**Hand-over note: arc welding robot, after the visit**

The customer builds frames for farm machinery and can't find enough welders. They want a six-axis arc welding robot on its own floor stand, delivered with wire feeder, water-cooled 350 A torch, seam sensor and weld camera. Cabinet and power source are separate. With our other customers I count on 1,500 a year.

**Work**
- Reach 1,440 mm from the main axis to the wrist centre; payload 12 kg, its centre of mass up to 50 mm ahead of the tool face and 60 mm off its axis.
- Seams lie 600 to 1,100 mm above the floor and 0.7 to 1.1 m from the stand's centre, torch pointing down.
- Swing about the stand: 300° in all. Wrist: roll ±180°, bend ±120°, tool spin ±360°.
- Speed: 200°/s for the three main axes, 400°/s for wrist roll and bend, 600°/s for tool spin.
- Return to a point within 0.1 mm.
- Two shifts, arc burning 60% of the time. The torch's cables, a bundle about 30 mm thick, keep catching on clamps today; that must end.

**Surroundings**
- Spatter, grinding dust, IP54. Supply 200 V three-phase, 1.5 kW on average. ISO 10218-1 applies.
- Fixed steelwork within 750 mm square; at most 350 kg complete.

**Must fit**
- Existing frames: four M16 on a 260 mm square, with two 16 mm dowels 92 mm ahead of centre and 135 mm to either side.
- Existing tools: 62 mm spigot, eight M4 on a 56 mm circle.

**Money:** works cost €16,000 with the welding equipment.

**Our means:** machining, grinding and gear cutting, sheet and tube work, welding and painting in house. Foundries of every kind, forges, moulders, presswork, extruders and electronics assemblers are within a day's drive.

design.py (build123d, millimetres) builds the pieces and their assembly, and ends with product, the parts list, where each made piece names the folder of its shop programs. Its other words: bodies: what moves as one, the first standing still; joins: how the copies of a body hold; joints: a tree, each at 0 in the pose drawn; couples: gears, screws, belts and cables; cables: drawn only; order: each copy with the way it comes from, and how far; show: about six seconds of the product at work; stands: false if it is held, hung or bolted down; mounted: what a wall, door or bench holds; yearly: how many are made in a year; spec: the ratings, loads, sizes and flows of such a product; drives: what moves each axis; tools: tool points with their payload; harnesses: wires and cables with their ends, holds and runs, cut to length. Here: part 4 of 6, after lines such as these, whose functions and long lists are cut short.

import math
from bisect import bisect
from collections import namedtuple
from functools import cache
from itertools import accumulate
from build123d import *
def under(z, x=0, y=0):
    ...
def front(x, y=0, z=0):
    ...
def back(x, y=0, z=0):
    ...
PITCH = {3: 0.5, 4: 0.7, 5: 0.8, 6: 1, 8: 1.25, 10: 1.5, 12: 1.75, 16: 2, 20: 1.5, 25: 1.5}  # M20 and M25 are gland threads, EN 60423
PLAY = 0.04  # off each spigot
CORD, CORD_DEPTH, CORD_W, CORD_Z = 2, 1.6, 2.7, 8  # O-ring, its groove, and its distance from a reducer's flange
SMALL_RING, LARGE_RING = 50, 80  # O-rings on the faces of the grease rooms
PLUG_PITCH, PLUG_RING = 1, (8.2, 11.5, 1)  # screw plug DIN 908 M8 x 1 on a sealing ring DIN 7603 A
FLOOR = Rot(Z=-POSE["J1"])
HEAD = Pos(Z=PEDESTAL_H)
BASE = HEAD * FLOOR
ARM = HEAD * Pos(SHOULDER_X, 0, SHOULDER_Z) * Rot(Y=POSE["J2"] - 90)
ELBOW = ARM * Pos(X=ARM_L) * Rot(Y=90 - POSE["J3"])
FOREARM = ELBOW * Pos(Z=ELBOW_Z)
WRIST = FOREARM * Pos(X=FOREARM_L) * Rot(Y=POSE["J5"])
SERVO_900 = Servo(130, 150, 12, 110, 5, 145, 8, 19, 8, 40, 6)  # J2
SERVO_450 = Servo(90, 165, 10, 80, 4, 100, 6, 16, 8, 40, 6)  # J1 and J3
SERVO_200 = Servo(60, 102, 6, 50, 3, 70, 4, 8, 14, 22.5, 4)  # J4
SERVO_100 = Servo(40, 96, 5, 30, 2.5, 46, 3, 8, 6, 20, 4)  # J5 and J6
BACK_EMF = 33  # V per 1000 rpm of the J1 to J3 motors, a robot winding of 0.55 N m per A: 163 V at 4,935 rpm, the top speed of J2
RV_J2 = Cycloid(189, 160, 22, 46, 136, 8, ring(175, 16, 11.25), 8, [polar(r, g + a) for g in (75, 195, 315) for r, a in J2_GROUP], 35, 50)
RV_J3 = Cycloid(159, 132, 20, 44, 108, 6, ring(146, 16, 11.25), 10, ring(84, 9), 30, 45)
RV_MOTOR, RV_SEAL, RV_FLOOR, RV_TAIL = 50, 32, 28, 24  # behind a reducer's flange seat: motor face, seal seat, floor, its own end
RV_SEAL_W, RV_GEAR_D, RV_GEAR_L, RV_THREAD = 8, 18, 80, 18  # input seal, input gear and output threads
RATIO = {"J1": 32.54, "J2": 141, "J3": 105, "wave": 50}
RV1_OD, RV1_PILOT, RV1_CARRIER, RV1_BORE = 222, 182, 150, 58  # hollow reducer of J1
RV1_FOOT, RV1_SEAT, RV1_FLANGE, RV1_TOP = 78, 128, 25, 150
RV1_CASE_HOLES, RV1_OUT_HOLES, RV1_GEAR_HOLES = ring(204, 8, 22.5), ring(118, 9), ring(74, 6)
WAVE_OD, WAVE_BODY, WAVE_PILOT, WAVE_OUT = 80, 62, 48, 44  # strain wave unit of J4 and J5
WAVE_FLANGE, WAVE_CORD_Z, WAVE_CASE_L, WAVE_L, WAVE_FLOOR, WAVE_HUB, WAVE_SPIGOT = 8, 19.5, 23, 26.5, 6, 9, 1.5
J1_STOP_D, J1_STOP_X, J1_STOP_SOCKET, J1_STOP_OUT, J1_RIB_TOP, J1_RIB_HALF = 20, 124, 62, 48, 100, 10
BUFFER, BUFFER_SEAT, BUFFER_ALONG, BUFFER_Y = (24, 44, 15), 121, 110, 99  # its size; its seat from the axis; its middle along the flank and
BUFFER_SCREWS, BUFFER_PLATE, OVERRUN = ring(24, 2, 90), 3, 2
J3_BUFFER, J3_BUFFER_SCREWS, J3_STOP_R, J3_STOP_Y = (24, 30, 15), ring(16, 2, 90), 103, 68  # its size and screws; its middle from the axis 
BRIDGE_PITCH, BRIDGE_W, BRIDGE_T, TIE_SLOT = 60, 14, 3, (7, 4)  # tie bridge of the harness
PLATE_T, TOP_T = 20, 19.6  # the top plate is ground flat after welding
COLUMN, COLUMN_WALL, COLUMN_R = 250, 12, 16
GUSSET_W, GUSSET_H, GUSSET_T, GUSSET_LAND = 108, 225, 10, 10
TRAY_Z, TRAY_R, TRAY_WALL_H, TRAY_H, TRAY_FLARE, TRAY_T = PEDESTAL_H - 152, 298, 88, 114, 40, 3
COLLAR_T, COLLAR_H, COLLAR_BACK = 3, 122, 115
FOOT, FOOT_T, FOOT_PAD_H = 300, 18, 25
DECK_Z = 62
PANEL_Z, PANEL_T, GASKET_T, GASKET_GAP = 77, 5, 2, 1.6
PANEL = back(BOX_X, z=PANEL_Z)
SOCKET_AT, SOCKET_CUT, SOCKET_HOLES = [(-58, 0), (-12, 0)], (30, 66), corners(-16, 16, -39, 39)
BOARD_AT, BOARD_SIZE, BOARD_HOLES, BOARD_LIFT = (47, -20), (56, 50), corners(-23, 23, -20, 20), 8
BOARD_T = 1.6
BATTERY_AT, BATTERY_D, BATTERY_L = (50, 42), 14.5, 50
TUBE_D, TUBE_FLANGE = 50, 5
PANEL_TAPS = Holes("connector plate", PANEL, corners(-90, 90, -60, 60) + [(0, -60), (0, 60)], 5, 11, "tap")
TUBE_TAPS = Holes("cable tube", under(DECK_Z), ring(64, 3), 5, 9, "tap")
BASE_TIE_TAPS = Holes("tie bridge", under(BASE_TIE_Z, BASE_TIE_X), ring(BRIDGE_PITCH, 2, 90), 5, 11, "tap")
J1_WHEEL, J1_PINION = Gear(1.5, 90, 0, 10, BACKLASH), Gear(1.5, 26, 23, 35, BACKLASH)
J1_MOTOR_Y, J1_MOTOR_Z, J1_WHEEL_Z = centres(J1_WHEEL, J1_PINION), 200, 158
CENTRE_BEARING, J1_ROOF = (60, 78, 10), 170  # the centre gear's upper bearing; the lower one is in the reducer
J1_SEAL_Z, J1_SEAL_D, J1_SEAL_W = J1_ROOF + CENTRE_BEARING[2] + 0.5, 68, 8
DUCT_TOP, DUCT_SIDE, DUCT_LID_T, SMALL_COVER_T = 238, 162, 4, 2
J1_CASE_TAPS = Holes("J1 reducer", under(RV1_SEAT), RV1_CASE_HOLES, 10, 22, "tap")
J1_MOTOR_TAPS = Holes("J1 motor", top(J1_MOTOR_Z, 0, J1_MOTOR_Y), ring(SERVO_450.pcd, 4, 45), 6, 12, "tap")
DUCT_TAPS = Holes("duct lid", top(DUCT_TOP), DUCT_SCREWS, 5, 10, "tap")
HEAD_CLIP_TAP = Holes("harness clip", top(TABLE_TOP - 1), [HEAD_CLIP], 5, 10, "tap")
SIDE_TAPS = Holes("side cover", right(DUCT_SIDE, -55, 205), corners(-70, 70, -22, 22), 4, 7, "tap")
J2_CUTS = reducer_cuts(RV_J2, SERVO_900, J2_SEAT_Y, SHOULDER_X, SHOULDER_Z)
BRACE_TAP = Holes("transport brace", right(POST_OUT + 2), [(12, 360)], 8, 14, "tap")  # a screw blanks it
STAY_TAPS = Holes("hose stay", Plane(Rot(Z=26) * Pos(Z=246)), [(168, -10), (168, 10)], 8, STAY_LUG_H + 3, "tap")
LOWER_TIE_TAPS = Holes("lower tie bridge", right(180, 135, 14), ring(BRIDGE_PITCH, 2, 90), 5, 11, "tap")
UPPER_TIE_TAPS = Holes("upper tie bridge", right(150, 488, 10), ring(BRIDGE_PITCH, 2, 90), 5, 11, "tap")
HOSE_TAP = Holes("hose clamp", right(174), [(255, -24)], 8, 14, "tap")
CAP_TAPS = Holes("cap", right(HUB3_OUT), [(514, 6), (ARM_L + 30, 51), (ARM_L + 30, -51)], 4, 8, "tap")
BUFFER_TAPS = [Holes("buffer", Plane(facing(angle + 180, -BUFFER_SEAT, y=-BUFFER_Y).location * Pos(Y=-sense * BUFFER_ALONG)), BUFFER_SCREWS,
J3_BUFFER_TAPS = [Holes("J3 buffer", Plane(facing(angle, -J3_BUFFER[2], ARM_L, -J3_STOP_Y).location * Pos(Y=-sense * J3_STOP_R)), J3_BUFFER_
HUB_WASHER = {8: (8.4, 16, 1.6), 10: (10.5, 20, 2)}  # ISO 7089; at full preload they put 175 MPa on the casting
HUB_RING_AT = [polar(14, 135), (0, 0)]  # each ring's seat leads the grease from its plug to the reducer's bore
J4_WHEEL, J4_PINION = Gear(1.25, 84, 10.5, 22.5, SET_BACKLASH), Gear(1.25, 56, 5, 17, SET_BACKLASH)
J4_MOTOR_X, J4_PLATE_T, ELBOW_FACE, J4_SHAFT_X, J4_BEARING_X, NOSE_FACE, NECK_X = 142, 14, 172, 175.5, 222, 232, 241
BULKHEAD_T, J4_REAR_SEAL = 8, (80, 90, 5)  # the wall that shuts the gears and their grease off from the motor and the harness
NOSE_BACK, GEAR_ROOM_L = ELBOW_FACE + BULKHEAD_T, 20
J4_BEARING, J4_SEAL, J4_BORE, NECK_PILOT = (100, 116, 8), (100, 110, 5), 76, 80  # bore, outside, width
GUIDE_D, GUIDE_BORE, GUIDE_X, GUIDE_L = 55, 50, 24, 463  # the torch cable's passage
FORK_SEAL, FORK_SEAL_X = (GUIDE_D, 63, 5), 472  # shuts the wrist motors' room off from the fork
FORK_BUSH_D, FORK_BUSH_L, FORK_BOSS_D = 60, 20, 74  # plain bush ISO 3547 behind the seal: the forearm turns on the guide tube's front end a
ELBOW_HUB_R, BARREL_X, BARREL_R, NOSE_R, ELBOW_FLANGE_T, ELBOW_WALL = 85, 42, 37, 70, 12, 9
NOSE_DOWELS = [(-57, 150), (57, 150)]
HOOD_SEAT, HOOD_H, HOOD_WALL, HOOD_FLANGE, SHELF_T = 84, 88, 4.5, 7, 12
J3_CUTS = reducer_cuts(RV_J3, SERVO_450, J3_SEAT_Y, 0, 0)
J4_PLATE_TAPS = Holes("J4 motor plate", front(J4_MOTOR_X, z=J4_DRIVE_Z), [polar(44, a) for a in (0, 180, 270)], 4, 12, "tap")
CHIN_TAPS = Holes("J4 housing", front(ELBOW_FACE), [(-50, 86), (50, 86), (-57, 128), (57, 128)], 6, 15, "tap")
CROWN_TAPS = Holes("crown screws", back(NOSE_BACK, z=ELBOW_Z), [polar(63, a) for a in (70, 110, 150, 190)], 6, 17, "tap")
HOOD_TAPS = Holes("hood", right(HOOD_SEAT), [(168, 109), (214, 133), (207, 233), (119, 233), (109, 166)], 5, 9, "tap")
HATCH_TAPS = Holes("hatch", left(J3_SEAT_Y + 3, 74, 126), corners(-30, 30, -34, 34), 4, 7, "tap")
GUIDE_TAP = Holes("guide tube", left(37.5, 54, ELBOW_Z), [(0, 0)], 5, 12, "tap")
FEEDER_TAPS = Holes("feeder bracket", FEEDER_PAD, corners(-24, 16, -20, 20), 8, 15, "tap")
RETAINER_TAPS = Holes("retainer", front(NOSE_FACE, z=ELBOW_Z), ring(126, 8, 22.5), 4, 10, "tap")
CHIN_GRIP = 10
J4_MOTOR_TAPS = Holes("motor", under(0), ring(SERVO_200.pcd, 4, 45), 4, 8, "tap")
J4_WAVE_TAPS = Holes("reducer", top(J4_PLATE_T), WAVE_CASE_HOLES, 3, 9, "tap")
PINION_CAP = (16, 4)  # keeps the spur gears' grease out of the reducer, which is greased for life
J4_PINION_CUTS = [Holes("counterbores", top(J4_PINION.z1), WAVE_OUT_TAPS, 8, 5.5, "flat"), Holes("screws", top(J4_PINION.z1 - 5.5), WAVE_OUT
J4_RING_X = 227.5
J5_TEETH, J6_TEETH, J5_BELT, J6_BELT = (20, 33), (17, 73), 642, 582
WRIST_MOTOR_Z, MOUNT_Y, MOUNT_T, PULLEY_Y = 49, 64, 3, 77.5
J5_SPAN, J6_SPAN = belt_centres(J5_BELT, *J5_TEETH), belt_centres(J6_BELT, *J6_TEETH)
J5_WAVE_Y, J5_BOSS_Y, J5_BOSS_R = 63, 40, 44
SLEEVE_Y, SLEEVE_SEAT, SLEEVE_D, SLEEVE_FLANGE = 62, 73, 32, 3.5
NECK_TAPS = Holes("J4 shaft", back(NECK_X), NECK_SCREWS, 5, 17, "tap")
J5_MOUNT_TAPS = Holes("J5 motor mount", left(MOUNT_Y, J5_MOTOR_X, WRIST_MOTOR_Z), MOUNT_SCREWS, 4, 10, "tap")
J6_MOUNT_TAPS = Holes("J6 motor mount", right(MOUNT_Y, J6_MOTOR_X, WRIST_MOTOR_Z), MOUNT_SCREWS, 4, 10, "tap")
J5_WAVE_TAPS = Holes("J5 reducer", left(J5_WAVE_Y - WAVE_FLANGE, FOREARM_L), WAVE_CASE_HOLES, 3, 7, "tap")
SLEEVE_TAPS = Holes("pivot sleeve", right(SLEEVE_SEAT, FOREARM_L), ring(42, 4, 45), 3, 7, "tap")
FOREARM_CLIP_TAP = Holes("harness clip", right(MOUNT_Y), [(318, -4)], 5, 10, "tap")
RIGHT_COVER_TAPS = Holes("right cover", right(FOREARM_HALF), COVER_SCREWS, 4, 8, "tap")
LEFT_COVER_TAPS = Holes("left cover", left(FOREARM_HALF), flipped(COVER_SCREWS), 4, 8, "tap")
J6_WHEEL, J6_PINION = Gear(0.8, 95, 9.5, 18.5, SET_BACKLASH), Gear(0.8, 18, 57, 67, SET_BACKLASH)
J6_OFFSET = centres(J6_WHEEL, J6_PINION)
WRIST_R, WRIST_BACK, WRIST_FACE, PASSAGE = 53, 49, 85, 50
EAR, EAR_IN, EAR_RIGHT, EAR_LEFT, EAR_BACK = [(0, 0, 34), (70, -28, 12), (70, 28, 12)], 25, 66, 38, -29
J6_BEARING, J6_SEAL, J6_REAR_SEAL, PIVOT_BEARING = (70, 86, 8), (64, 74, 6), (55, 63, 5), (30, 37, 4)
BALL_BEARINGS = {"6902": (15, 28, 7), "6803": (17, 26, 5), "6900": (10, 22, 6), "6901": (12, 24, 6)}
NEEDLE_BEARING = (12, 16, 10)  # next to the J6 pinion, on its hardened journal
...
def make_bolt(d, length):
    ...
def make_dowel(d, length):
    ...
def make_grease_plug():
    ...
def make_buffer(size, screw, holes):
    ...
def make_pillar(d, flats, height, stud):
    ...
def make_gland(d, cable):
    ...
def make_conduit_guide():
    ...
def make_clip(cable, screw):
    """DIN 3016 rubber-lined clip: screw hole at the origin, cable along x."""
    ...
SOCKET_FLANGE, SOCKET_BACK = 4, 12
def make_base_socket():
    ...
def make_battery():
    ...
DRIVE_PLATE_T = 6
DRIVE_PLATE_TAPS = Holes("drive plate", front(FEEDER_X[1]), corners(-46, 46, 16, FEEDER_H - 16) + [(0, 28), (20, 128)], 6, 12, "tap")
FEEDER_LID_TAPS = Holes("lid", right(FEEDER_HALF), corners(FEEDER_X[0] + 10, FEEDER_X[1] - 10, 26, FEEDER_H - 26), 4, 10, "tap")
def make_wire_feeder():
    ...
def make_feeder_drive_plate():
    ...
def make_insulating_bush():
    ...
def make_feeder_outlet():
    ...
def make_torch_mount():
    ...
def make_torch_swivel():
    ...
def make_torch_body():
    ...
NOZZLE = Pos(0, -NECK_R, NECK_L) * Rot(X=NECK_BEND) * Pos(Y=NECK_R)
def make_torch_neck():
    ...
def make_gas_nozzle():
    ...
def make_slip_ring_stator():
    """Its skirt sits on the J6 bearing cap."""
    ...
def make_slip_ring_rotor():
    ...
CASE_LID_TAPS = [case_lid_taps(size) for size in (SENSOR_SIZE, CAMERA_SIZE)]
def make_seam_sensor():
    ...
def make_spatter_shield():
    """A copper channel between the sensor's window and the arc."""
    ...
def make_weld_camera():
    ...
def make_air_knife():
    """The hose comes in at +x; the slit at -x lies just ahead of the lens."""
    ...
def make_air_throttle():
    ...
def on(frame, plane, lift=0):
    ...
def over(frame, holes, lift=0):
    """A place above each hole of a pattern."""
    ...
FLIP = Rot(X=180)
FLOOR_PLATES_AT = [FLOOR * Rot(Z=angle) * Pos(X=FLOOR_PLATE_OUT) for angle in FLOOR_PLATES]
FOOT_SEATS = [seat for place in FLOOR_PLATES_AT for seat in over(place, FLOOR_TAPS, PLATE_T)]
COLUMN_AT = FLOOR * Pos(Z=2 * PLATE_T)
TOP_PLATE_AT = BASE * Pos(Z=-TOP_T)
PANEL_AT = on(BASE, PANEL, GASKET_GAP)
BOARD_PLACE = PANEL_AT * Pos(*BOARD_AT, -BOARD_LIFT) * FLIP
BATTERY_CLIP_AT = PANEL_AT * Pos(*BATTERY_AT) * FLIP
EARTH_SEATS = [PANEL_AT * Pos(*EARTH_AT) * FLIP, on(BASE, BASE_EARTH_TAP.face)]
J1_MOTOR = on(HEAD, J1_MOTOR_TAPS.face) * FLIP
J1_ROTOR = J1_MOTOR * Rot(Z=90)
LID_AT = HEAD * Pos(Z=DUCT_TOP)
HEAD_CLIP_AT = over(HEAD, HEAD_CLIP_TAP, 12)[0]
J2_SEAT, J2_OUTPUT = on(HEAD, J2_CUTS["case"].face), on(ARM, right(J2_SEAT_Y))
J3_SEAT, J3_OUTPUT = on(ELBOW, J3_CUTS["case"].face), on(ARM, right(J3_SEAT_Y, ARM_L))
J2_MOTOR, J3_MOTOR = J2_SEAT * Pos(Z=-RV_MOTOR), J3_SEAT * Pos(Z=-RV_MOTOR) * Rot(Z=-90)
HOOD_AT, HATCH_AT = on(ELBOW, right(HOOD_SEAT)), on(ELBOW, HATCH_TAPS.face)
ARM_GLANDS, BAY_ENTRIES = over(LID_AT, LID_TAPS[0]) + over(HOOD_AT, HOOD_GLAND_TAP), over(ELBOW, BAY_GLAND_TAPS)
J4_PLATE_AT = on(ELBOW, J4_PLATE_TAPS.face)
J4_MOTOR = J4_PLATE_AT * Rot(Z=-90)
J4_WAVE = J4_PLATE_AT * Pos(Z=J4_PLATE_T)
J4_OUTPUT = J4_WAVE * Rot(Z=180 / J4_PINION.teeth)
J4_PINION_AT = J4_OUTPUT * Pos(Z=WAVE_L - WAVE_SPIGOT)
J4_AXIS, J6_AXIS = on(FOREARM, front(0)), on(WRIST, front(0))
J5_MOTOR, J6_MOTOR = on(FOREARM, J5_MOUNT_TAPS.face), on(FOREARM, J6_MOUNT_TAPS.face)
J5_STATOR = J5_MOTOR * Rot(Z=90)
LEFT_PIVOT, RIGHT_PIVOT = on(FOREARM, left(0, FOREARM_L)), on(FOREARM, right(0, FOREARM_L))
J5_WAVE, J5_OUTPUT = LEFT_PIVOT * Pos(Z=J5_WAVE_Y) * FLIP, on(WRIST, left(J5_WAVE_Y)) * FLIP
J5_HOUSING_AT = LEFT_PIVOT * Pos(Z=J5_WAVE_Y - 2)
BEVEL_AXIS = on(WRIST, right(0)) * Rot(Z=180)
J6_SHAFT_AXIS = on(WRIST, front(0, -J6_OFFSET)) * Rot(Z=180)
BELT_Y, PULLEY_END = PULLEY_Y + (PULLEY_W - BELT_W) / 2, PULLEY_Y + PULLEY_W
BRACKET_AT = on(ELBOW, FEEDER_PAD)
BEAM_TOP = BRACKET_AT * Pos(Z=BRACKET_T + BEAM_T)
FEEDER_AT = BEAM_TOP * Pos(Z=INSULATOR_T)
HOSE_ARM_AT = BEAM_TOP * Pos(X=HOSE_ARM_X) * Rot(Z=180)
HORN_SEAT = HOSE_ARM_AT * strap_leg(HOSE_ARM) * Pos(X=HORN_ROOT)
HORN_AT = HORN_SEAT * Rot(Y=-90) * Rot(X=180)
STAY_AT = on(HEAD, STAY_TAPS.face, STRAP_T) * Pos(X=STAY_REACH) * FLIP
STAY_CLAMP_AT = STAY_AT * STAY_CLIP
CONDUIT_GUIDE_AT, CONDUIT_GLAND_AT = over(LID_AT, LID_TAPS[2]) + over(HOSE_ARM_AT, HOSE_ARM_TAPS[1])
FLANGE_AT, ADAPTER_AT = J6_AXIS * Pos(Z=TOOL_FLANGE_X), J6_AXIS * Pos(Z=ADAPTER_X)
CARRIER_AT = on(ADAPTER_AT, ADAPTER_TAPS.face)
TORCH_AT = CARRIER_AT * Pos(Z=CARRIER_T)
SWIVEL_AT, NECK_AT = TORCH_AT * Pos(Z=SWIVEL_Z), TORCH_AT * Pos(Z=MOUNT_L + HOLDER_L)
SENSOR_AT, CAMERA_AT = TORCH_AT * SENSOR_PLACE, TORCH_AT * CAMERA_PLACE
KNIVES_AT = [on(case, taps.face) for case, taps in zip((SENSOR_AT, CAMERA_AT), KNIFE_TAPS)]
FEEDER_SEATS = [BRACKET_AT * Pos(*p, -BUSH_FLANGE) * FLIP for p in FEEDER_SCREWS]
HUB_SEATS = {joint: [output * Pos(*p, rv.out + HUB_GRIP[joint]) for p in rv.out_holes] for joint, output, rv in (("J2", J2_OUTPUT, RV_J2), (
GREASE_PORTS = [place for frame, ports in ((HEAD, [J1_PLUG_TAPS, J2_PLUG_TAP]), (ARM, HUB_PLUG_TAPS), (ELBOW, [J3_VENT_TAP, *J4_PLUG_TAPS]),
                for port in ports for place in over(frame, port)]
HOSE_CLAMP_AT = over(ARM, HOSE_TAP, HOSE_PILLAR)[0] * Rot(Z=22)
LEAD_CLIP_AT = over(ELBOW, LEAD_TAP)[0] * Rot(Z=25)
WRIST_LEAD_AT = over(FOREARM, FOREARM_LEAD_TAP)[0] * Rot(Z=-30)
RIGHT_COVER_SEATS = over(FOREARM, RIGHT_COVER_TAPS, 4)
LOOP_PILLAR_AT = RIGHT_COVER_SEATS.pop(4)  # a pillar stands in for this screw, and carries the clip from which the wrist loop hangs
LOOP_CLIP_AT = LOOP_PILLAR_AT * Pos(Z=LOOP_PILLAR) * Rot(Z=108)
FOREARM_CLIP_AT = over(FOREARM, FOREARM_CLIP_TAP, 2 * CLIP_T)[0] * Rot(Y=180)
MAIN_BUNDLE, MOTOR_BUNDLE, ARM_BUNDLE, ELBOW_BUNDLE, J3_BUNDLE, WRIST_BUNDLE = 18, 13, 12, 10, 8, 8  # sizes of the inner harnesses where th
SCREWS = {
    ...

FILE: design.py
    "J1 output": ("Screw M10x30", "base", [on(BASE, under(DECK_Z)) * Pos(*p) for p in RV1_OUT_HOLES]),
    "cable tube": ("Screw M5x12", "base", over(BASE, TUBE_TAPS, TUBE_FLANGE)),
    "base tie": ("Screw M5x12", "base", over(BASE, BASE_TIE_TAPS, BRIDGE_T)),
    "connector plate": ("Screw M5x16", "base", over(BASE, PANEL_TAPS, GASKET_GAP + PANEL_T)),
    "sockets": ("Screw M3x8", "base", over(PANEL_AT, SOCKET_TAPS, SOCKET_FLANGE)),
    "board": ("Screw M3x6", "base", [BOARD_PLACE * Pos(*p, BOARD_T) for p in BOARD_HOLES]),
    "battery": ("Screw M5x8", "base", [BATTERY_CLIP_AT * Pos(Z=2 * CLIP_T)]),
    "earth": ("Screw M5x6", "base", [EARTH_SEATS[0] * Pos(Z=1)]),
    "base earth": ("Screw M5x8", "base", [EARTH_SEATS[1] * Pos(Z=1)]),
    "J1 case": ("Screw M10x45", "head", over(HEAD, J1_CASE_TAPS, RV1_FLANGE)),
    "centre gear": ("Screw M5x10", "J1 input", [HEAD * Pos(*p, J1_WHEEL_Z + 4.5) for p in RV1_GEAR_HOLES]),
    "J1 pinion": ("Button screw M6x16", "J1 rotor", [J1_ROTOR * Pos(Z=SERVO_450.collar + J1_PINION.z1 + 2)]),
    "J1 motor": ("Screw M6x20", "head", over(HEAD, J1_MOTOR_TAPS, SERVO_450.flange)),
    "head clip": ("Screw M5x10", "head", [HEAD_CLIP_AT * Pos(Z=2 * CLIP_T)]),
    "duct lid": ("Screw M5x12", "head", over(HEAD, DUCT_TAPS, DUCT_LID_T)),
    "duct cover": ("Screw M4x8", "head", over(HEAD, SIDE_TAPS, SMALL_COVER_T)),
    "brace": ("Screw M8x12", "head", over(HEAD, BRACE_TAP)),
    "hose stay": ("Screw M8x16", "head", over(HEAD, STAY_TAPS, STRAP_T)),
    "stay clamp": ("Screw M8x12", "head", [STAY_CLAMP_AT * Pos(Z=2 * CLIP_T)]),
    "J2 case": ("Screw M8x35", "head", over(HEAD, J2_CUTS["case"], RV_J2.flange)),
    "J2 motor": ("Screw M8x25", "head", over(HEAD, J2_CUTS["motor"], SERVO_900.flange)),
    "J2 input": ("Screw M6x50", "J2 rotor", [J2_MOTOR * Pos(Z=RV_GEAR_L)]),
    "J2 output": ("Screw M8x65", "lower arm", [seat * Pos(Z=HUB_WASHER[8][2]) for seat in HUB_SEATS["J2"]]),
    "J3 output": ("Screw M10x50", "lower arm", [seat * Pos(Z=HUB_WASHER[10][2]) for seat in HUB_SEATS["J3"]]),
    **{f"buffer {k}": ("Button screw M6x16", "lower arm", over(ARM, taps, BUFFER_PLATE)) for k, taps in enumerate(BUFFER_TAPS, 1)},
    "arm ties": ("Screw M5x12", "lower arm", over(ARM, LOWER_TIE_TAPS, BRIDGE_T) + over(ARM, UPPER_TIE_TAPS, BRIDGE_T)),
    "arm cap": ("Screw M4x12", "lower arm", over(ARM, CAP_TAPS, 5)),
    "hose clamp": ("Screw M8x12", "lower arm", [HOSE_CLAMP_AT * Pos(Z=2 * CLIP_T)]),
    "lead clip": ("Screw M8x12", "elbow", [LEAD_CLIP_AT * Pos(Z=2 * CLIP_T)]),
    "J3 case": ("Screw M6x30", "elbow", over(ELBOW, J3_CUTS["case"], RV_J3.flange)),
    "J3 motor": ("Screw M6x20", "elbow", over(ELBOW, J3_CUTS["motor"], SERVO_450.flange)),
    "J3 input": ("Screw M6x50", "J3 rotor", [J3_MOTOR * Pos(Z=RV_GEAR_L)]),
    "hood": ("Screw M5x14", "elbow", over(ELBOW, HOOD_TAPS, HOOD_FLANGE)),
    "hatch": ("Screw M4x10", "elbow", over(ELBOW, HATCH_TAPS, DUCT_LID_T)),
    "J4 motor": ("Screw M4x12", "elbow", over(J4_PLATE_AT, J4_MOTOR_TAPS, SERVO_200.flange)),
    "J4 reducer": ("Screw M3x16", "elbow", over(J4_PLATE_AT, J4_WAVE_TAPS, WAVE_FLANGE)),
    "J4 input": ("Button screw M4x8", "J4 rotor", [J4_WAVE * Pos(Z=WAVE_HUB + 1)]),
    "J4 pinion": ("Screw M4x16", "J4 pinion", over(J4_PINION_AT, J4_PINION_CUTS[1])),
    "J4 plate": ("Screw M4x25", "elbow", over(ELBOW, J4_PLATE_TAPS, J4_PLATE_T)),
    "J4 retainer": ("Screw M4x16", "elbow", over(ELBOW, RETAINER_TAPS, 7)),
    "chin": ("Screw M6x30", "elbow", over(ELBOW, CHIN_TAPS, BULKHEAD_T + CHIN_GRIP)),
    "crown": ("Screw M6x35", "elbow", over(ELBOW, CROWN_TAPS, BULKHEAD_T + ELBOW_FLANGE_T)),
    "guide tube": ("Set screw M5x10", "elbow", over(ELBOW, GUIDE_TAP)),
    "neck": ("Screw M5x70", "forearm", over(FOREARM, NECK_TAPS, NECK_X - J4_SHAFT_X - J4_WHEEL.z0)),
    "forearm clip": ("Screw M5x10", "forearm", over(FOREARM, FOREARM_CLIP_TAP, 2 * CLIP_T)),
    "wrist lead clip": ("Screw M8x12", "forearm", [WRIST_LEAD_AT * Pos(Z=2 * CLIP_T)]),
    "J5 motor": ("Screw M3x8", "forearm", over(J5_MOTOR, WRIST_MOTOR_TAPS, SERVO_100.flange)),
    "J6 motor": ("Screw M3x8", "forearm", over(J6_MOTOR, WRIST_MOTOR_TAPS, SERVO_100.flange)),
    "J5 mount": ("Screw M4x10", "forearm", over(FOREARM, J5_MOUNT_TAPS, MOUNT_T)),
    "J6 mount": ("Screw M4x10", "forearm", over(FOREARM, J6_MOUNT_TAPS, MOUNT_T)),
    "J5 motor pulley": ("Button screw M4x12", "J5 rotor", [J5_MOTOR * Pos(Z=PULLEY_END + 1 - MOUNT_Y)]),
    "J6 motor pulley": ("Button screw M4x12", "J6 rotor", [J6_MOTOR * Pos(Z=PULLEY_END + 1 - MOUNT_Y)]),
    "J5 output": ("Screw M4x16", "wrist", over(WRIST, EAR_TAPS, WAVE_FLOOR)),

    "J5 reducer": ("Screw M3x20", "forearm", over(FOREARM, J5_WAVE_TAPS, WAVE_FLANGE + 6)),
    "J5 ports": ("Set screw M5x6", "forearm", over(J5_HOUSING_AT, J5_PLUG_TAPS)),
    "J5 input": ("Button screw M4x8", "J5 input", [J5_WAVE * Pos(Z=WAVE_HUB + 1)]),
    "J5 pulley": ("Button screw M4x8", "J5 input", [LEFT_PIVOT * Pos(Z=PULLEY_END + 1)]),
    "sleeve": ("Sunk screw M3x8", "forearm", over(FOREARM, SLEEVE_TAPS, SLEEVE_FLANGE)),
    "J6 pulley": ("Sunk screw M4x10", "J6 input", [BEVEL_AXIS * Pos(Z=PULLEY_END + END_WASHER[2])]),
    "right cover": ("Screw M4x10", "forearm", RIGHT_COVER_SEATS),
    "loop clip": ("Screw M4x10", "forearm", [LOOP_CLIP_AT * Pos(Z=2 * CLIP_T)]),
    "left cover": ("Screw M4x10", "forearm", over(FOREARM, LEFT_COVER_TAPS, 4)),
    "bevel wheel": ("Sunk screw M4x10", "J6 shaft", [J6_SHAFT_AXIS * Pos(Z=BEVEL_FRONT - END_WASHER[2]) * FLIP]),
    "eccentric lock": ("Set screw M5x6", "wrist", over(WRIST, LOCK_TAP, J6_OFFSET + ECCENTRIC_GROUND.outside[0][0] / 2 + 6 - EAR_RIGHT)),
    "ring gear": ("Screw M3x20", "flange", over(J6_AXIS * Pos(Z=J6_WHEEL_X + J6_WHEEL.z0), RING_GEAR_TAPS)),
    "J6 cap": ("Screw M3x12", "wrist", over(WRIST, J6_CAP_TAPS, 5.5)),
    "feeder bracket": ("Sunk screw M8x25", "elbow", over(ELBOW, FEEDER_TAPS, BRACKET_T + BEAM_T)),
    "feeder": ("Screw M6x30", "elbow", [seat * Pos(Z=LARGE_WASHER[2]) for seat in FEEDER_SEATS]),
    "feeder lid": ("Button screw M4x8", "elbow", over(FEEDER_AT, FEEDER_LID_TAPS)),
    "drive plate": ("Button screw M6x16", "elbow", over(FEEDER_AT, DRIVE_PLATE_TAPS, DRIVE_PLATE_T)),
    "hose arm": ("Screw M6x20", "elbow", [BRACKET_AT * Pos(*p) * FLIP for p in HOSE_ARM_SCREWS]),
    "adapter": ("Screw M4x12", "flange", over(FLANGE_AT, TOOL_TAPS, ADAPTER_GRIP + SMALL_WASHER[2])),
    "slip ring": ("Set screw M4x4", "wrist", [on(ADAPTER_AT, tap.face) for tap in SLIP_RING_TAPS]),
    "sensor bracket": ("Sunk screw M5x20", "flange", over(ADAPTER_AT, ADAPTER_TAPS, CARRIER_T - SUNK_DEPTH)),
    "torch": ("Screw M5x14", "flange", over(CARRIER_AT, TORCH_TAPS, MOUNT_FLANGE)),
    "holders": ("Sunk screw M5x16", "flange", over(CARRIER_AT, CARRIER_CUTS[-1], -SUNK_DEPTH)),
    "sensor": ("Screw M5x20", "flange", over(SENSOR_AT, SENSOR_HOLES)),
    "camera": ("Screw M4x35", "flange", [CAMERA_AT * Pos(*p, CAMERA_HOLDER_W) for p in CAMERA_SCREWS]),
    "sensor lid": ("Button screw M3x6", "flange", over(SENSOR_AT, CASE_LID_TAPS[0])),
    "camera lid": ("Button screw M3x6", "flange", over(CAMERA_AT, CASE_LID_TAPS[1])),
    **{f"air knife {k}": ("Screw M3x16", "flange", [place * Pos(*p, KNIFE_SIZE[2]) for p in KNIFE_SCREWS]) for k, place in enumerate(KNIVES_AT, 1)},
    **{f"J3 buffer {k}": ("Button screw M4x12", "lower arm", over(ARM, taps, BUFFER_PLATE)) for k, taps in enumerate(J3_BUFFER_TAPS, 1)},
}


def places(piece):
    return [place for kind, _, spots in SCREWS.values() if kind == piece for place in spots]


if __name__ == "__main__":
    assembly = Compound(children=[
        *[place * make_floor_plate() for place in FLOOR_PLATES_AT],  # Floor plate
        FLOOR * Pos(Z=PLATE_T) * make_foot_plate(),  # Foot plate-1
        *[place * make_ring(17, 30, 3) for place in FOOT_SEATS + over(TOP_PLATE_AT, TOP_TAPS, FOOT_PAD_H)],  # Washer M16
        COLUMN_AT * make_column(),  # Column-1
        *[COLUMN_AT * Rot(Z=90 * k) * Pos(COLUMN / 2, GUSSET_T / 2) * Rot(X=90) * make_gusset() for k in range(4)],  # Gusset
        TOP_PLATE_AT * make_top_plate(),  # Top plate-1
        *[place * make_dowel(16, 30) for place in over(TOP_PLATE_AT, TOP_DOWELS, -16)],  # Dowel 16x30
        FLOOR * Pos(Z=TRAY_Z) * make_tray_floor(),  # Tray floor-1
        FLOOR * Pos(Z=TRAY_Z) * make_tray_rim(),  # Tray rim-1
        FLOOR * Pos(Z=TRAY_Z + TRAY_T) * make_tray_collar(),  # Tray collar-1
        FLOOR * Pos(Z=TRAY_Z + TRAY_T + COLLAR_H) * FLIP * make_tray_collar(),  # Tray collar-2
        *[on(COLUMN_AT * Rot(Z=turn), COLUMN_TAPS[0].face) * make_tray_shim() for turn in (0, 180)],  # Tray shim
        BASE * make_base(),  # Base-1
        *[place * make_ring(5.3, 10, 1) for place in EARTH_SEATS],  # Earth washer
        BASE * Pos(Z=RV1_FOOT - CORD_DEPTH / 2) * make_o_ring(LARGE_RING),  # Large face ring-1
        BASE * Pos(Z=DECK_Z + CORD_DEPTH / 2) * make_o_ring(SMALL_RING),  # Small face ring-1
        BASE * Pos(Z=DECK_Z - TUBE_FLANGE) * make_cable_tube(),  # Cable tube-1
        on(BASE, BASE_TIE_TAPS.face) * make_tie_bridge(),  # Tie bridge-1
        on(BASE, PANEL) * make_plate_gasket(),  # Plate gasket-1
        PANEL_AT * make_connector_plate(),  # Connector plate-1
        *[PANEL_AT * Pos(*p, PANEL_T) * make_base_socket() for p in SOCKET_AT],  # Base socket
        *[BOARD_PLACE * Pos(*p, -BOARD_LIFT) * make_pillar(3, 5.5, BOARD_LIFT, 4) for p in BOARD_HOLES],  # Pillar M3x8
        BOARD_PLACE * make_encoder_board(),  # Encoder board-1
        BATTERY_CLIP_AT * make_clip(BATTERY_D, 5),  # Battery clip-1
        BATTERY_CLIP_AT * Pos(*clip_middle(BATTERY_D, 5)) * make_battery(),  # Battery-1
        BASE * make_j1_reducer_carrier(),  # J1 reducer carrier-1
        HEAD * make_j1_reducer_case(),  # J1 reducer case-1
        HEAD * make_j1_reducer_input(),  # J1 reducer input-1
        HEAD * Pos(Z=RV1_SEAT + CORD_Z) * make_o_ring(RV1_PILOT - 2 * CORD_DEPTH),  # J1 O-ring-1
        HEAD * Pos(Z=J1_WHEEL_Z) * make_centre_gear(),  # Centre gear-1
        HEAD * Pos(Z=J1_ROOF) * make_inner_ring(CENTRE_BEARING),  # Centre bearing inner ring-1
        HEAD * Pos(Z=J1_ROOF) * make_outer_ring(CENTRE_BEARING),  # Centre bearing outer ring-1
        HEAD * make_turning_head(),  # Turning head-1
        HEAD * Pos(Z=J1_SEAL_Z + J1_SEAL_W) * FLIP * make_lip_seal(TUBE_D, J1_SEAL_D, J1_SEAL_W),  # J1 seal-1
        J1_MOTOR * make_stator(SERVO_450),  # Servo 450 W stator-1
        J1_MOTOR * make_brake(SERVO_450),  # Servo 450 W brake-1
        J1_MOTOR * make_encoder(SERVO_450),  # Servo 450 W encoder-1
        J1_ROTOR * make_rotor(SERVO_450),  # Servo 450 W rotor-1
        J1_ROTOR * Pos(Z=SERVO_450.collar) * make_j1_pinion(),  # J1 pinion-1
        J1_ROTOR * Pos(Z=SERVO_450.collar + J1_PINION.z1) * make_ring(*LARGE_WASHER),  # Washer M6-1
        HEAD * Pos(J1_STOP_X, 0, RV1_SEAT - J1_STOP_OUT) * make_j1_stop_pin(),  # J1 stop pin-1
        J1_MOTOR * Pos(Z=CORD_DEPTH / 2) * make_o_ring(LARGE_RING),  # Large face ring-2
        *[place * make_ring(*PLUG_RING) for place in GREASE_PORTS],  # Sealing ring
        *[place * Pos(Z=PLUG_RING[2]) * make_grease_plug() for place in GREASE_PORTS],  # Grease plug
        LID_AT * make_duct_lid(),  # Duct lid-1
        on(HEAD, SIDE_TAPS.face) * make_duct_cover(),  # Duct cover-1
        *[place * make_gland(25, ARM_BUNDLE) for place in ARM_GLANDS],  # Arm gland
        over(LID_AT, LID_TAPS[1])[0] * make_gland(25, MOTOR_BUNDLE),  # Motor gland-1
        over(HEAD, HEAD_CLIP_TAP)[0] * make_pillar(5, 8, 12, 8),  # Pillar M5x12-1
        HEAD_CLIP_AT * make_clip(MAIN_BUNDLE, 5),  # Head clip-1
        J2_SEAT * make_reducer_case(RV_J2),  # J2 reducer case-1
        J2_SEAT * Pos(Z=-CORD_Z) * make_o_ring(RV_J2.pilot - 2 * CORD_DEPTH),  # J2 O-ring-1
        J2_SEAT * Pos(Z=-RV_SEAL - RV_SEAL_W) * make_lip_seal(RV_J2.hub, RV_J2.seal, RV_SEAL_W),  # J2 seal-1
        J2_MOTOR * make_stator(SERVO_900),  # Servo 900 W stator-1
        J2_MOTOR * make_brake(SERVO_900),  # Servo 900 W brake-1
        J2_MOTOR * make_encoder(SERVO_900),  # Servo 900 W encoder-1
        J2_MOTOR * make_rotor(SERVO_900),  # Servo 900 W rotor-1
        J2_MOTOR * make_input_gear(RV_J2, SERVO_900),  # J2 input gear-1
        J2_OUTPUT * make_reducer_carrier(RV_J2),  # J2 reducer carrier-1
        ARM * make_lower_arm(),  # Lower arm-1
        *[on(ARM, taps.face) * make_buffer(BUFFER, taps.d, taps.points) for taps in BUFFER_TAPS],  # Stop buffer
        *[on(ARM, taps.face) * make_buffer(J3_BUFFER, taps.d, taps.points) for taps in J3_BUFFER_TAPS],  # J3 buffer
        *[seat * make_ring(*HUB_WASHER[8]) for seat in HUB_SEATS["J2"]],  # Washer M8
        *[seat * make_ring(*HUB_WASHER[10]) for seat in HUB_SEATS["J3"]],  # Washer M10
        J2_OUTPUT * Pos(*HUB_RING_AT[0], RV_J2.out + CORD_DEPTH / 2) * make_o_ring(SMALL_RING),  # Small face ring-2
        J3_OUTPUT * Pos(*HUB_RING_AT[1], RV_J3.out + CORD_DEPTH / 2) * make_o_ring(SMALL_RING),  # Small face ring-3
        on(ARM, CAP_TAPS.face) * make_arm_cap(),  # Arm cap-1
        on(ARM, LOWER_TIE_TAPS.face) * make_tie_bridge(),  # Tie bridge-2
        on(ARM, UPPER_TIE_TAPS.face) * make_tie_bridge(),  # Tie bridge-3
        over(ARM, HOSE_TAP)[0] * make_pillar(8, 17, HOSE_PILLAR, 12),  # Pillar M8x30-1
        HOSE_CLAMP_AT * make_clip(HOSE_D, 8),  # Hose clamp-1
        J3_OUTPUT * make_reducer_carrier(RV_J3),  # J3 reducer carrier-1
        J3_SEAT * make_reducer_case(RV_J3),  # J3 reducer case-1
        J3_SEAT * Pos(Z=-CORD_Z) * make_o_ring(RV_J3.pilot - 2 * CORD_DEPTH),  # J3 O-ring-1
        J3_SEAT * Pos(Z=-RV_SEAL - RV_SEAL_W) * make_lip_seal(RV_J3.hub, RV_J3.seal, RV_SEAL_W),  # J3 seal-1
        J3_MOTOR * make_stator(SERVO_450),  # Servo 450 W stator-2
        J3_MOTOR * make_brake(SERVO_450),  # Servo 450 W brake-2
        J3_MOTOR * make_encoder(SERVO_450),  # Servo 450 W encoder-2
        J3_MOTOR * make_rotor(SERVO_450),  # Servo 450 W rotor-2
        J3_MOTOR * make_input_gear(RV_J3, SERVO_450),  # J3 input gear-1
        ELBOW * make_elbow_housing(),  # Elbow housing-1
        HOOD_AT * make_cable_hood(),  # Cable hood-1
        BAY_ENTRIES[0] * make_gland(20, ELBOW_BUNDLE),  # Elbow gland-1
        BAY_ENTRIES[1] * make_gland(20, WRIST_BUNDLE),  # Wrist gland-1
        LEAD_CLIP_AT * make_clip(LEAD_D, 8),  # Lead clip-1
        HATCH_AT * make_elbow_hatch(),  # Elbow hatch-1
        over(HATCH_AT, HATCH_GLAND_TAP)[0] * make_gland(20, J3_BUNDLE),  # J3 gland-1
        J4_MOTOR * make_stator(SERVO_200),  # Servo 200 W stator-1
        J4_MOTOR * make_brake(SERVO_200),  # Servo 200 W brake-1
        J4_MOTOR * make_encoder(SERVO_200),  # Servo 200 W encoder-1
        J4_PLATE_AT * make_rotor(SERVO_200),  # Servo 200 W rotor-1
        J4_PLATE_AT * make_j4_motor_plate(),  # J4 motor plate-1
        J4_WAVE * make_circular_spline(),  # Circular spline-1
        J4_WAVE * Pos(Z=WAVE_CORD_Z) * make_o_ring(WAVE_BODY - 2 * CORD_DEPTH),  # Wave O-ring-1
        J4_WAVE * make_wave_generator(),  # Wave generator-1
        J4_WAVE * Pos(Z=WAVE_HUB) * make_ring(4.3, 12, 1),  # Washer M4-1
        J4_OUTPUT * make_flexspline(),  # Flexspline-1
        J4_PINION_AT * make_j4_pinion(),  # J4 pinion-1
        J4_PINION_AT * Pos(Z=J4_PINION.z1) * make_sealing_cap(*PINION_CAP),  # Pinion cap-1
        on(ELBOW, front(ELBOW_FACE)) * make_j4_bulkhead(),  # J4 bulkhead-1
        J4_AXIS * Pos(Z=NOSE_BACK - J4_REAR_SEAL[2]) * make_lip_seal(*J4_REAR_SEAL),  # J4 rear seal-1
        ELBOW * make_j4_housing(),  # J4 housing-1
        *[on(ELBOW, front(ELBOW_FACE - 8, *p)) * make_dowel(6, 24) for p in NOSE_DOWELS],  # Dowel 6x24
        J4_AXIS * Pos(Z=GUIDE_X) * make_guide_tube(),  # Guide tube-1
        J4_AXIS * Pos(Z=GUIDE_X) * FLIP * make_end_bush(),  # End bush-1
        J4_AXIS * Pos(Z=GUIDE_X + GUIDE_L) * make_end_bush(),  # End bush-2
        J4_AXIS * Pos(Z=J4_BEARING_X) * make_inner_ring(J4_BEARING),  # J4 bearing inner ring-1
        J4_AXIS * Pos(Z=J4_BEARING_X) * make_outer_ring(J4_BEARING),  # J4 bearing outer ring-1
        J4_AXIS * Pos(Z=NOSE_FACE - 2) * make_j4_retainer(),  # J4 retainer-1
        J4_AXIS * Pos(Z=NOSE_FACE + 6.5) * FLIP * make_lip_seal(*J4_SEAL),  # J4 seal-1
        J4_AXIS * Pos(Z=J4_SHAFT_X) * make_j4_gear_shaft(),  # J4 gear shaft-1
        J4_AXIS * Pos(Z=J4_RING_X) * make_j4_seal_ring(),  # J4 seal ring-1
        FOREARM * make_forearm(),  # Forearm-1
        J4_AXIS * Pos(Z=FORK_SEAL_X - FORK_BUSH_L) * make_fork_bush(),  # Fork bush-1
        J4_AXIS * Pos(Z=FORK_SEAL_X) * make_lip_seal(*FORK_SEAL),  # Fork seal-1
        on(FOREARM, RIGHT_COVER_TAPS.face) * make_right_cover(),  # Right cover-1
        on(FOREARM, LEFT_COVER_TAPS.face) * make_left_cover(),  # Left cover-1
        FOREARM_CLIP_AT * make_clip(WRIST_BUNDLE, 5),  # Forearm clip-1
        WRIST_LEAD_AT * make_clip(LEAD_D, 8),  # Lead clip-2
        LOOP_PILLAR_AT * make_pillar(4, 8, LOOP_PILLAR, 10),  # Pillar M4x15-1
        LOOP_CLIP_AT * make_clip(LEAD_D, 4),  # Loop clip-1
        J5_STATOR * make_stator(SERVO_100),  # Servo 100 W stator-1
        J5_STATOR * make_brake(SERVO_100),  # Servo 100 W brake-1
        J5_STATOR * make_encoder(SERVO_100),  # Servo 100 W encoder-1
        J5_MOTOR * make_rotor(SERVO_100),  # Servo 100 W rotor-1
        J5_MOTOR * make_motor_mount(),  # Motor mount-1
        J5_MOTOR * Pos(Z=SERVO_100.collar) * make_j5_motor_pulley(),  # J5 motor pulley-1
        J5_MOTOR * Pos(Z=PULLEY_END - MOUNT_Y) * make_ring(4.3, PULLEY_FLANGE_D, 1),  # Pulley flange-1
        J6_MOTOR * make_stator(SERVO_100),  # Servo 100 W stator-2
        J6_MOTOR * make_brake(SERVO_100),  # Servo 100 W brake-2
        J6_MOTOR * make_encoder(SERVO_100),  # Servo 100 W encoder-2
        J6_MOTOR * make_rotor(SERVO_100),  # Servo 100 W rotor-2
        J6_MOTOR * make_motor_mount(),  # Motor mount-2
        J6_MOTOR * Pos(Z=SERVO_100.collar) * make_j6_motor_pulley(),  # J6 motor pulley-1
        J6_MOTOR * Pos(Z=PULLEY_END - MOUNT_Y) * make_ring(4.3, PULLEY_FLANGE_D, 1),  # Pulley flange-2
        LEFT_PIVOT * Pos(Z=BELT_Y) * Rot(Z=math.degrees(math.asin(WRIST_MOTOR_Z / J5_SPAN))) * make_belt(J5_TEETH, J5_SPAN),  # J5 belt-1
        RIGHT_PIVOT * Pos(Z=BELT_Y) * Rot(Z=-math.degrees(math.asin(WRIST_MOTOR_Z / J6_SPAN))) * make_belt(J6_TEETH, J6_SPAN),  # J6 belt-1
        J5_WAVE * make_circular_spline(),  # Circular spline-2
        J5_WAVE * Pos(Z=WAVE_CORD_Z) * make_o_ring(WAVE_BODY - 2 * CORD_DEPTH),  # Wave O-ring-2
        J5_OUTPUT * make_flexspline(),  # Flexspline-2
        *[place * make_dowel(4, 10) for place in [on(WRIST, EAR_TAPS.face, -DOWEL_DEPTH) * Pos(*EAR_DOWEL)] + over(FLANGE_AT, TOOL_DOWEL, -TOOL_DOWEL.depth)],  # Dowel 4x10
        J5_HOUSING_AT * make_j5_housing(),  # J5 housing-1
        J5_WAVE * make_wave_generator(),  # Wave generator-2
        J5_WAVE * Pos(Z=WAVE_HUB) * make_ring(4.3, 12, 1),  # Washer M4-2
        LEFT_PIVOT * Pos(Z=J5_SHAFT_Y) * make_j5_input_shaft(),  # J5 input shaft-1
        *[LEFT_PIVOT * Pos(Z=J5_SHAFT_Y + z) * make_key(KEY_L) for z in J5_KEYS],  # Key
        LEFT_PIVOT * Pos(Z=J5_WAVE_Y) * make_inner_ring(BALL_BEARINGS["6902"]),  # Bearing 6902 inner ring-1
        LEFT_PIVOT * Pos(Z=J5_WAVE_Y) * make_outer_ring(BALL_BEARINGS["6902"]),  # Bearing 6902 outer ring-1
        LEFT_PIVOT * Pos(Z=PULLEY_Y - 6) * make_inner_ring(BALL_BEARINGS["6803"]),  # Bearing 6803 inner ring-1
        LEFT_PIVOT * Pos(Z=PULLEY_Y - 6) * make_outer_ring(BALL_BEARINGS["6803"]),  # Bearing 6803 outer ring-1
        LEFT_PIVOT * Pos(Z=PULLEY_Y) * make_j5_pulley(),  # J5 pulley-1
        LEFT_PIVOT * Pos(Z=PULLEY_END) * make_ring(4.3, 12, 1),  # Washer M4-3
        RIGHT_PIVOT * Pos(Z=SLEEVE_Y) * make_pivot_sleeve(),  # Pivot sleeve-1
        RIGHT_PIVOT * Pos(Z=SLEEVE_Y) * make_inner_ring(PIVOT_BEARING),  # Pivot bearing inner ring-1
        RIGHT_PIVOT * Pos(Z=SLEEVE_Y) * make_outer_ring(PIVOT_BEARING),  # Pivot bearing outer ring-1
        RIGHT_PIVOT * Pos(Z=PINION_BEARINGS[0]) * make_inner_ring(BALL_BEARINGS["6901"]),  # Bearing 6901 inner ring-1
        RIGHT_PIVOT * Pos(Z=PINION_BEARINGS[0]) * make_outer_ring(BALL_BEARINGS["6901"]),  # Bearing 6901 outer ring-1
        RIGHT_PIVOT * Pos(Z=PINION_BEARINGS[1]) * make_inner_ring(BALL_BEARINGS["6901"]),  # Bearing 6901 inner ring-2
        RIGHT_PIVOT * Pos(Z=PINION_BEARINGS[1]) * make_outer_ring(BALL_BEARINGS["6901"]),  # Bearing 6901 outer ring-2
        BEVEL_AXIS * Pos(Z=J6_OFFSET) * make_bevel_pinion(),  # Bevel pinion-1
        BEVEL_AXIS * Pos(Z=PINION_BEARINGS[0] - BEVEL_SHIM) * make_ring(SHANK_D + 0.1, 15, BEVEL_SHIM),  # Pinion shim-1
        BEVEL_AXIS * Pos(Z=PULLEY_Y - 1) * make_ring(SHANK_D + 0.1, 15, 1),  # Shim ring-1
        BEVEL_AXIS * Pos(Z=PINION_BEARINGS[1] - 2) * make_ring(SHANK_D + 0.1, 15, 2),  # Distance ring-1
        BEVEL_AXIS * Pos(Z=J6_OFFSET + BEVEL_SHANK[1] - KEY_L / 2) * make_square_key(SHANK_D, KEY_L),  # Pulley key-1
        BEVEL_AXIS * Pos(Z=PULLEY_Y) * make_j6_pulley(),  # J6 pulley-1
        BEVEL_AXIS * Pos(Z=PULLEY_END) * make_end_washer(),  # End washer-1

        WRIST * make_wrist_body(),  # Wrist body-1
        J6_SHAFT_AXIS * Pos(Z=J6_SHAFT_X) * make_j6_pinion_shaft(),  # J6 pinion shaft-1
        J6_SHAFT_AXIS * make_bevel_wheel(),  # Bevel wheel-1
        J6_SHAFT_AXIS * Pos(Z=J6_SHAFT_X + J6_KEY) * make_square_key(WHEEL_BORE, LONG_KEY_L),  # Long key-1
        J6_SHAFT_AXIS * Pos(Z=BEVEL_FRONT) * FLIP * make_end_washer(),  # End washer-2
        J6_SHAFT_AXIS * Pos(Z=J6_SHAFT_BEARINGS[0] - BEVEL_SHIM) * make_ring(WHEEL_BORE + 0.1, 13.5, BEVEL_SHIM),  # Wheel shim-1
        J6_SHAFT_AXIS * Pos(Z=J6_SHAFT_BEARINGS[0]) * make_inner_ring(BALL_BEARINGS["6900"]),  # Bearing 6900 inner ring-1
        J6_SHAFT_AXIS * Pos(Z=J6_SHAFT_BEARINGS[0]) * make_outer_ring(BALL_BEARINGS["6900"]),  # Bearing 6900 outer ring-1
        J6_SHAFT_AXIS * Pos(Z=J6_SHAFT_BEARINGS[1]) * make_ring(NEEDLE_BEARING[0] + PLAY, *NEEDLE_BEARING[1:]),  # Needle bearing-1
        J6_SHAFT_AXIS * Pos(Z=ECCENTRIC_X) * make_eccentric_sleeve(),  # Eccentric sleeve-1
        on(WRIST, back(EAR_BACK, -J6_OFFSET)) * make_sealing_cap(*BEVEL_CAP),  # Sealing cap-1
        J6_AXIS * Pos(Z=J6_REAR_SEAL_X) * make_lip_seal(*J6_REAR_SEAL),  # J6 rear seal-1
        J6_AXIS * Pos(Z=J6_BEARING_X) * make_inner_ring(J6_BEARING),  # J6 bearing inner ring-1
        J6_AXIS * Pos(Z=J6_BEARING_X) * make_outer_ring(J6_BEARING),  # J6 bearing outer ring-1
        J6_AXIS * Pos(Z=WRIST_FACE - 2) * make_j6_bearing_cap(),  # J6 bearing cap-1
        J6_AXIS * Pos(Z=WRIST_FACE + 9) * FLIP * make_lip_seal(*J6_SEAL),  # J6 seal-1
        J6_AXIS * Pos(Z=J6_WHEEL_X) * make_j6_ring_gear(),  # J6 ring gear-1
        FLANGE_AT * make_tool_flange(),  # Tool flange-1
        ADAPTER_AT * make_torch_adapter(),  # Torch adapter-1
        *[place * make_ring(*SMALL_WASHER) for place in over(FLANGE_AT, TOOL_TAPS, ADAPTER_GRIP)],  # Small washer M4
        over(ADAPTER_AT, TORCH_DOWEL, -TORCH_DOWEL.depth)[0] * make_dowel(4, 20),  # Dowel 4x20-1
        ADAPTER_AT * make_slip_ring_stator(),  # Slip ring stator-1
        ADAPTER_AT * make_slip_ring_rotor(),  # Slip ring rotor-1
        CARRIER_AT * make_sensor_bracket(),  # Sensor bracket-1
        TORCH_AT * SENSOR_HOLDER_PLACE * make_sensor_holder(),  # Sensor holder-1
        TORCH_AT * CAMERA_HOLDER_PLACE * make_camera_holder(),  # Camera holder-1
        SENSOR_AT * make_seam_sensor(),  # Seam sensor-1
        SENSOR_AT * make_spatter_shield(),  # Spatter shield-1
        CAMERA_AT * make_weld_camera(),  # Weld camera-1
        *[place * make_air_knife() for place in KNIVES_AT],  # Air knife
        TORCH_AT * make_air_throttle(),  # Air throttle-1
        TORCH_AT * make_torch_mount(),  # Torch mount-1
        SWIVEL_AT * make_torch_swivel(),  # Torch swivel-1
        TORCH_AT * Pos(Z=MOUNT_L) * make_torch_body(),  # Torch body-1
        NECK_AT * make_torch_neck(),  # Torch neck-1
        NECK_AT * NOZZLE * make_gas_nozzle(),  # Gas nozzle-1
        BRACKET_AT * make_feeder_bracket(),  # Feeder bracket-1
        BRACKET_AT * Pos(Z=BRACKET_T) * make_feeder_beam(),  # Feeder beam-1
        *[BRACKET_AT * Pos(*p) * make_insulating_bush() for p in FEEDER_SCREWS],  # Insulating bush
        *[seat * make_ring(*LARGE_WASHER) for seat in FEEDER_SEATS],  # Washer M6
        BEAM_TOP * make_feeder_insulator(),  # Feeder insulator-1
        FEEDER_AT * make_wire_feeder(),  # Wire feeder-1
        FEEDER_AT * make_feeder_drive_plate(),  # Feeder drive plate-1
        on(FEEDER_AT, front(FEEDER_X[1], z=FEEDER_OUTLET)) * make_feeder_outlet(),  # Feeder outlet-1
        HOSE_ARM_AT * make_hose_arm(),  # Hose arm-1
        HORN_SEAT * Pos(-HORN_D / 2, HORN_WEB_T / 2) * Rot(X=90) * Rot(Z=180) * make_horn_web(),  # Horn web-1
        STAY_AT * make_hose_stay(),  # Hose stay-1
        STAY_CLAMP_AT * make_clip(HOSE_D, 8),  # Hose clamp-2
        CONDUIT_GUIDE_AT * make_conduit_guide(),  # Conduit guide-1
        CONDUIT_GLAND_AT * make_gland(20, CONDUIT_D),  # Conduit gland-1
        HORN_AT * make_hose_horn(),  # Hose horn-1
        *[place * make_bolt(16, 40) for place in places("Bolt M16x40")],  # Bolt M16x40
        *[place * make_button_screw(3, 6) for place in places("Button screw M3x6")],  # Button screw M3x6
        *[place * make_button_screw(4, 8) for place in places("Button screw M4x8")],  # Button screw M4x8
        *[place * make_button_screw(4, 12) for place in places("Button screw M4x12")],  # Button screw M4x12
        *[place * make_button_screw(6, 16) for place in places("Button screw M6x16")],  # Button screw M6x16
        *[place * make_screw(3, 6) for place in places("Screw M3x6")],  # Screw M3x6
        *[place * make_screw(3, 8) for place in places("Screw M3x8")],  # Screw M3x8
        *[place * make_screw(3, 12) for place in places("Screw M3x12")],  # Screw M3x12
        *[place * make_screw(3, 16) for place in places("Screw M3x16")],  # Screw M3x16
        *[place * make_screw(3, 20) for place in places("Screw M3x20")],  # Screw M3x20
        *[place * make_screw(4, 8) for place in places("Screw M4x8")],  # Screw M4x8
        *[place * make_screw(4, 10) for place in places("Screw M4x10")],  # Screw M4x10
        *[place * make_screw(4, 12) for place in places("Screw M4x12")],  # Screw M4x12
        *[place * make_screw(4, 16) for place in places("Screw M4x16")],  # Screw M4x16
        *[place * make_screw(4, 25) for place in places("Screw M4x25")],  # Screw M4x25
        *[place * make_screw(4, 35) for place in places("Screw M4x35")],  # Screw M4x35
        *[place * make_screw(5, 6) for place in places("Screw M5x6")],  # Screw M5x6
        *[place * make_screw(5, 8) for place in places("Screw M5x8")],  # Screw M5x8
        *[place * make_screw(5, 10) for place in places("Screw M5x10")],  # Screw M5x10
        *[place * make_screw(5, 12) for place in places("Screw M5x12")],  # Screw M5x12
        *[place * make_screw(5, 14) for place in places("Screw M5x14")],  # Screw M5x14
        *[place * make_screw(5, 16) for place in places("Screw M5x16")],  # Screw M5x16
        *[place * make_screw(5, 20) for place in places("Screw M5x20")],  # Screw M5x20
        *[place * make_screw(5, 70) for place in places("Screw M5x70")],  # Screw M5x70
        *[place * make_screw(6, 20) for place in places("Screw M6x20")],  # Screw M6x20
        *[place * make_screw(6, 30) for place in places("Screw M6x30")],  # Screw M6x30
        *[place * make_screw(6, 35) for place in places("Screw M6x35")],  # Screw M6x35
        *[place * make_screw(6, 50) for place in places("Screw M6x50")],  # Screw M6x50
        *[place * make_screw(8, 12) for place in places("Screw M8x12")],  # Screw M8x12
        *[place * make_screw(8, 16) for place in places("Screw M8x16")],  # Screw M8x16
        *[place * make_screw(8, 25) for place in places("Screw M8x25")],  # Screw M8x25
        *[place * make_screw(8, 35) for place in places("Screw M8x35")],  # Screw M8x35
        *[place * make_screw(8, 65) for place in places("Screw M8x65")],  # Screw M8x65
        *[place * make_screw(10, 30) for place in places("Screw M10x30")],  # Screw M10x30
        *[place * make_screw(10, 45) for place in places("Screw M10x45")],  # Screw M10x45
        *[place * make_screw(10, 50) for place in places("Screw M10x50")],  # Screw M10x50
        *[place * make_screw(16, 45) for place in places("Screw M16x45")],  # Screw M16x45
        *[place * make_set_screw(4, 4) for place in places("Set screw M4x4")],  # Set screw M4x4
        *[place * make_set_screw(5, 6) for place in places("Set screw M5x6")],  # Set screw M5x6
        *[place * make_set_screw(5, 10) for place in places("Set screw M5x10")],  # Set screw M5x10
        *[place * make_sunk_screw(3, 8) for place in places("Sunk screw M3x8")],  # Sunk screw M3x8
        *[place * make_sunk_screw(4, 10) for place in places("Sunk screw M4x10")],  # Sunk screw M4x10
        *[place * make_sunk_screw(5, 16) for place in places("Sunk screw M5x16")],  # Sunk screw M5x16
        *[place * make_sunk_screw(5, 20) for place in places("Sunk screw M5x20")],  # Sunk screw M5x20
        *[place * make_sunk_screw(8, 25) for place in places("Sunk screw M8x25")],  # Sunk screw M8x25
    ])


# ---------------------------------------------------------------- Pieces

BLUE, BLACK, CREAM, BEIGE, TEAL = "#1747a6 paint", "#1d1e21 paint", "#ece8d6 paint", "#d9b88c paint", "#1f5a62 paint"
STANDARDS = {"Screw": "ISO4762", "Button screw": "ISO7380", "Sunk screw": "ISO10642", "Set screw": "ISO4026", "Bolt": "ISO4017"}
MADE = [
    ("mild steel S235", BLACK, ["Floor plate", "Foot plate", "Column", "Gusset", "Top plate"]),
    ("aluminium 5052-H32", CREAM, ["Tray floor", "Tray collar"]),
    ("aluminium 5052-H32", "aluminium", ["Tray shim"]),
    ("aluminium 6063-T6", CREAM, ["Tray rim"]),
    ("mild steel S235", CREAM, ["Hose arm", "Hose horn", "Horn web", "Hose stay"]),
    ("cast iron", BLUE, ["Base"]),
    ("aluminium A356", BLUE, ["Turning head", "Lower arm", "Arm cap", "Elbow housing", "J4 housing", "Cable hood", "Forearm", "Right cover", "Left cover", "Wrist body"]),
    ("mild steel S235", BLUE, ["Connector plate", "Duct lid", "Duct cover", "Elbow hatch"]),
    ("mild steel S235", "zinc steel", ["Tie bridge", "Motor mount"]),
    ("mild steel S235", BEIGE, ["Feeder bracket"]),
    ("alloy steel 42CrMo4", "steel", ["Centre gear", "J1 pinion", "J4 pinion", "J4 gear shaft", "J6 pinion shaft", "J6 ring gear", "J5 input shaft", "J1 stop pin"]),
    ("steel C45", "steel", ["Cable tube", "J4 seal ring", "Pivot sleeve", "Eccentric sleeve", "Tool flange"]),
    ("aluminium 6061-T6", "aluminium", ["J4 motor plate", "J5 housing", "J5 motor pulley", "J6 motor pulley", "J5 pulley", "J6 pulley", "Guide tube", "Feeder beam", "Sensor bracket"]),
    ("aluminium 6061-T6", BLUE, ["J4 bulkhead", "J4 retainer", "J6 bearing cap"]),
    ("aluminium 6061-T6", TEAL, ["Sensor holder"]),
    ("brass C360", "brass", ["Camera holder"]),
    ("acetal (POM)", "black plastic", ["Feeder insulator"]),
    ("phenolic laminate", "#2a1d16 plastic", ["Torch adapter"]),
    ("rubber NBR", "black rubber", ["Plate gasket"]),
    ("FR4", "green plastic", ["Encoder board"]),
]


def bought(name, grams, finish="steel", threads=(), material=None):
    return {"bought": name, "grams": grams, "finish": finish, **({"threads": list(threads)} if threads else {}), **({"material": material} if material else {})}


def thread(d, z0, z1, at=((0, 0),), male=False, face=Plane.XY, fine=None):
    return [{"male": male, "d": d, "pitch": fine or PITCH[d], "from": list(face.from_local_coords((*p, z0))), "to": list(face.from_local_coords((*p, z1)))} for p in at]


def tapped(holes):
    return thread(holes.d, 0, -holes.depth, holes.points, face=holes.face)


def servo_pieces(watts, s, grams):
    winding = f"at 1500 rpm, wound for 5000 rpm ({BACK_EMF} V per 1000 rpm)" if s.side > 60 else "at 3000 rpm, up to 6500 rpm"
    name = f"AC servo motor 200 V {watts} W {winding}, {s.side} mm flange, {s.shaft} mm shaft, with shaft seal, 24 V holding brake and absolute encoder"
    end = thread(s.end_screw, s.shaft_l, s.shaft_l - 3 * s.end_screw)
    return {f"Servo {watts} W {part}": bought(name, round(grams * share), finish, end if part == "rotor" else ())
            for part, share, finish in (("stator", 0.5, BLACK), ("rotor", 0.22, "steel"), ("brake", 0.22, BLACK), ("encoder", 0.06, "black plastic"))}


def reducer_pieces(joint, rv, size, grams):
    name = f"cycloidal reducer {size}, ratio {RATIO[joint]}, with main bearings and input gear"
    return {f"{joint} reducer case": bought(name, round(0.4 * grams), BLUE), f"{joint} input gear": bought(name, 230),
            f"{joint} reducer carrier": bought(name, round(0.6 * grams), threads=thread(rv.out_screw, rv.out, rv.out - RV_THREAD, rv.out_holes))}


def by(size):
    return " x ".join(map(str, size))


RV1 = "hollow cycloidal reducer RV-50C, ratio 32.54, with main bearings and centre pinion"
WAVE = "strain wave reducer size 17, ratio 50, high-torque type (34 N m mean, 44 N m peak), with crossed-roller output bearing"
TORCH = "water-cooled robot MIG torch 350 A, 22 degree neck, with collision mount and rotary cable coupling"
FEEDER = "four-roll wire feeder 42 V for 0.8 to 1.6 mm wire"
SENSOR = "laser seam sensor 24 V, with spatter shield"
SLIP_RING = "through-bore slip ring with 14 signal ways and two air passages, insulating rotor, with leads"
PIECES = {
    **{name: {"folder": name.lower().replace(" ", "_"), "material": material, "finish": finish} for material, finish, names in MADE for name in names},
    **{kind: {"bought": f"{STANDARDS[kind.rpartition(' ')[0]]} {kind.rpartition(' ')[2]}"} for kind, _, _ in SCREWS.values()},
    **servo_pieces(900, SERVO_900, 8200), **servo_pieces(450, SERVO_450, 4600), **servo_pieces(200, SERVO_200, 1400), **servo_pieces(100, SERVO_100, 700),
    **reducer_pieces("J2", RV_J2, "RV-80N", 9300), **reducer_pieces("J3", RV_J3, "RV-42N", 6300),
    "J1 reducer case": bought(RV1, 6200),
    "J1 reducer carrier": bought(RV1, 8000, threads=thread(10, RV1_FOOT, RV1_FOOT + RV_THREAD, RV1_OUT_HOLES)),
    "J1 reducer input": bought(RV1, 400, threads=thread(5, J1_WHEEL_Z, RV1_TOP + 0.3, RV1_GEAR_HOLES)),
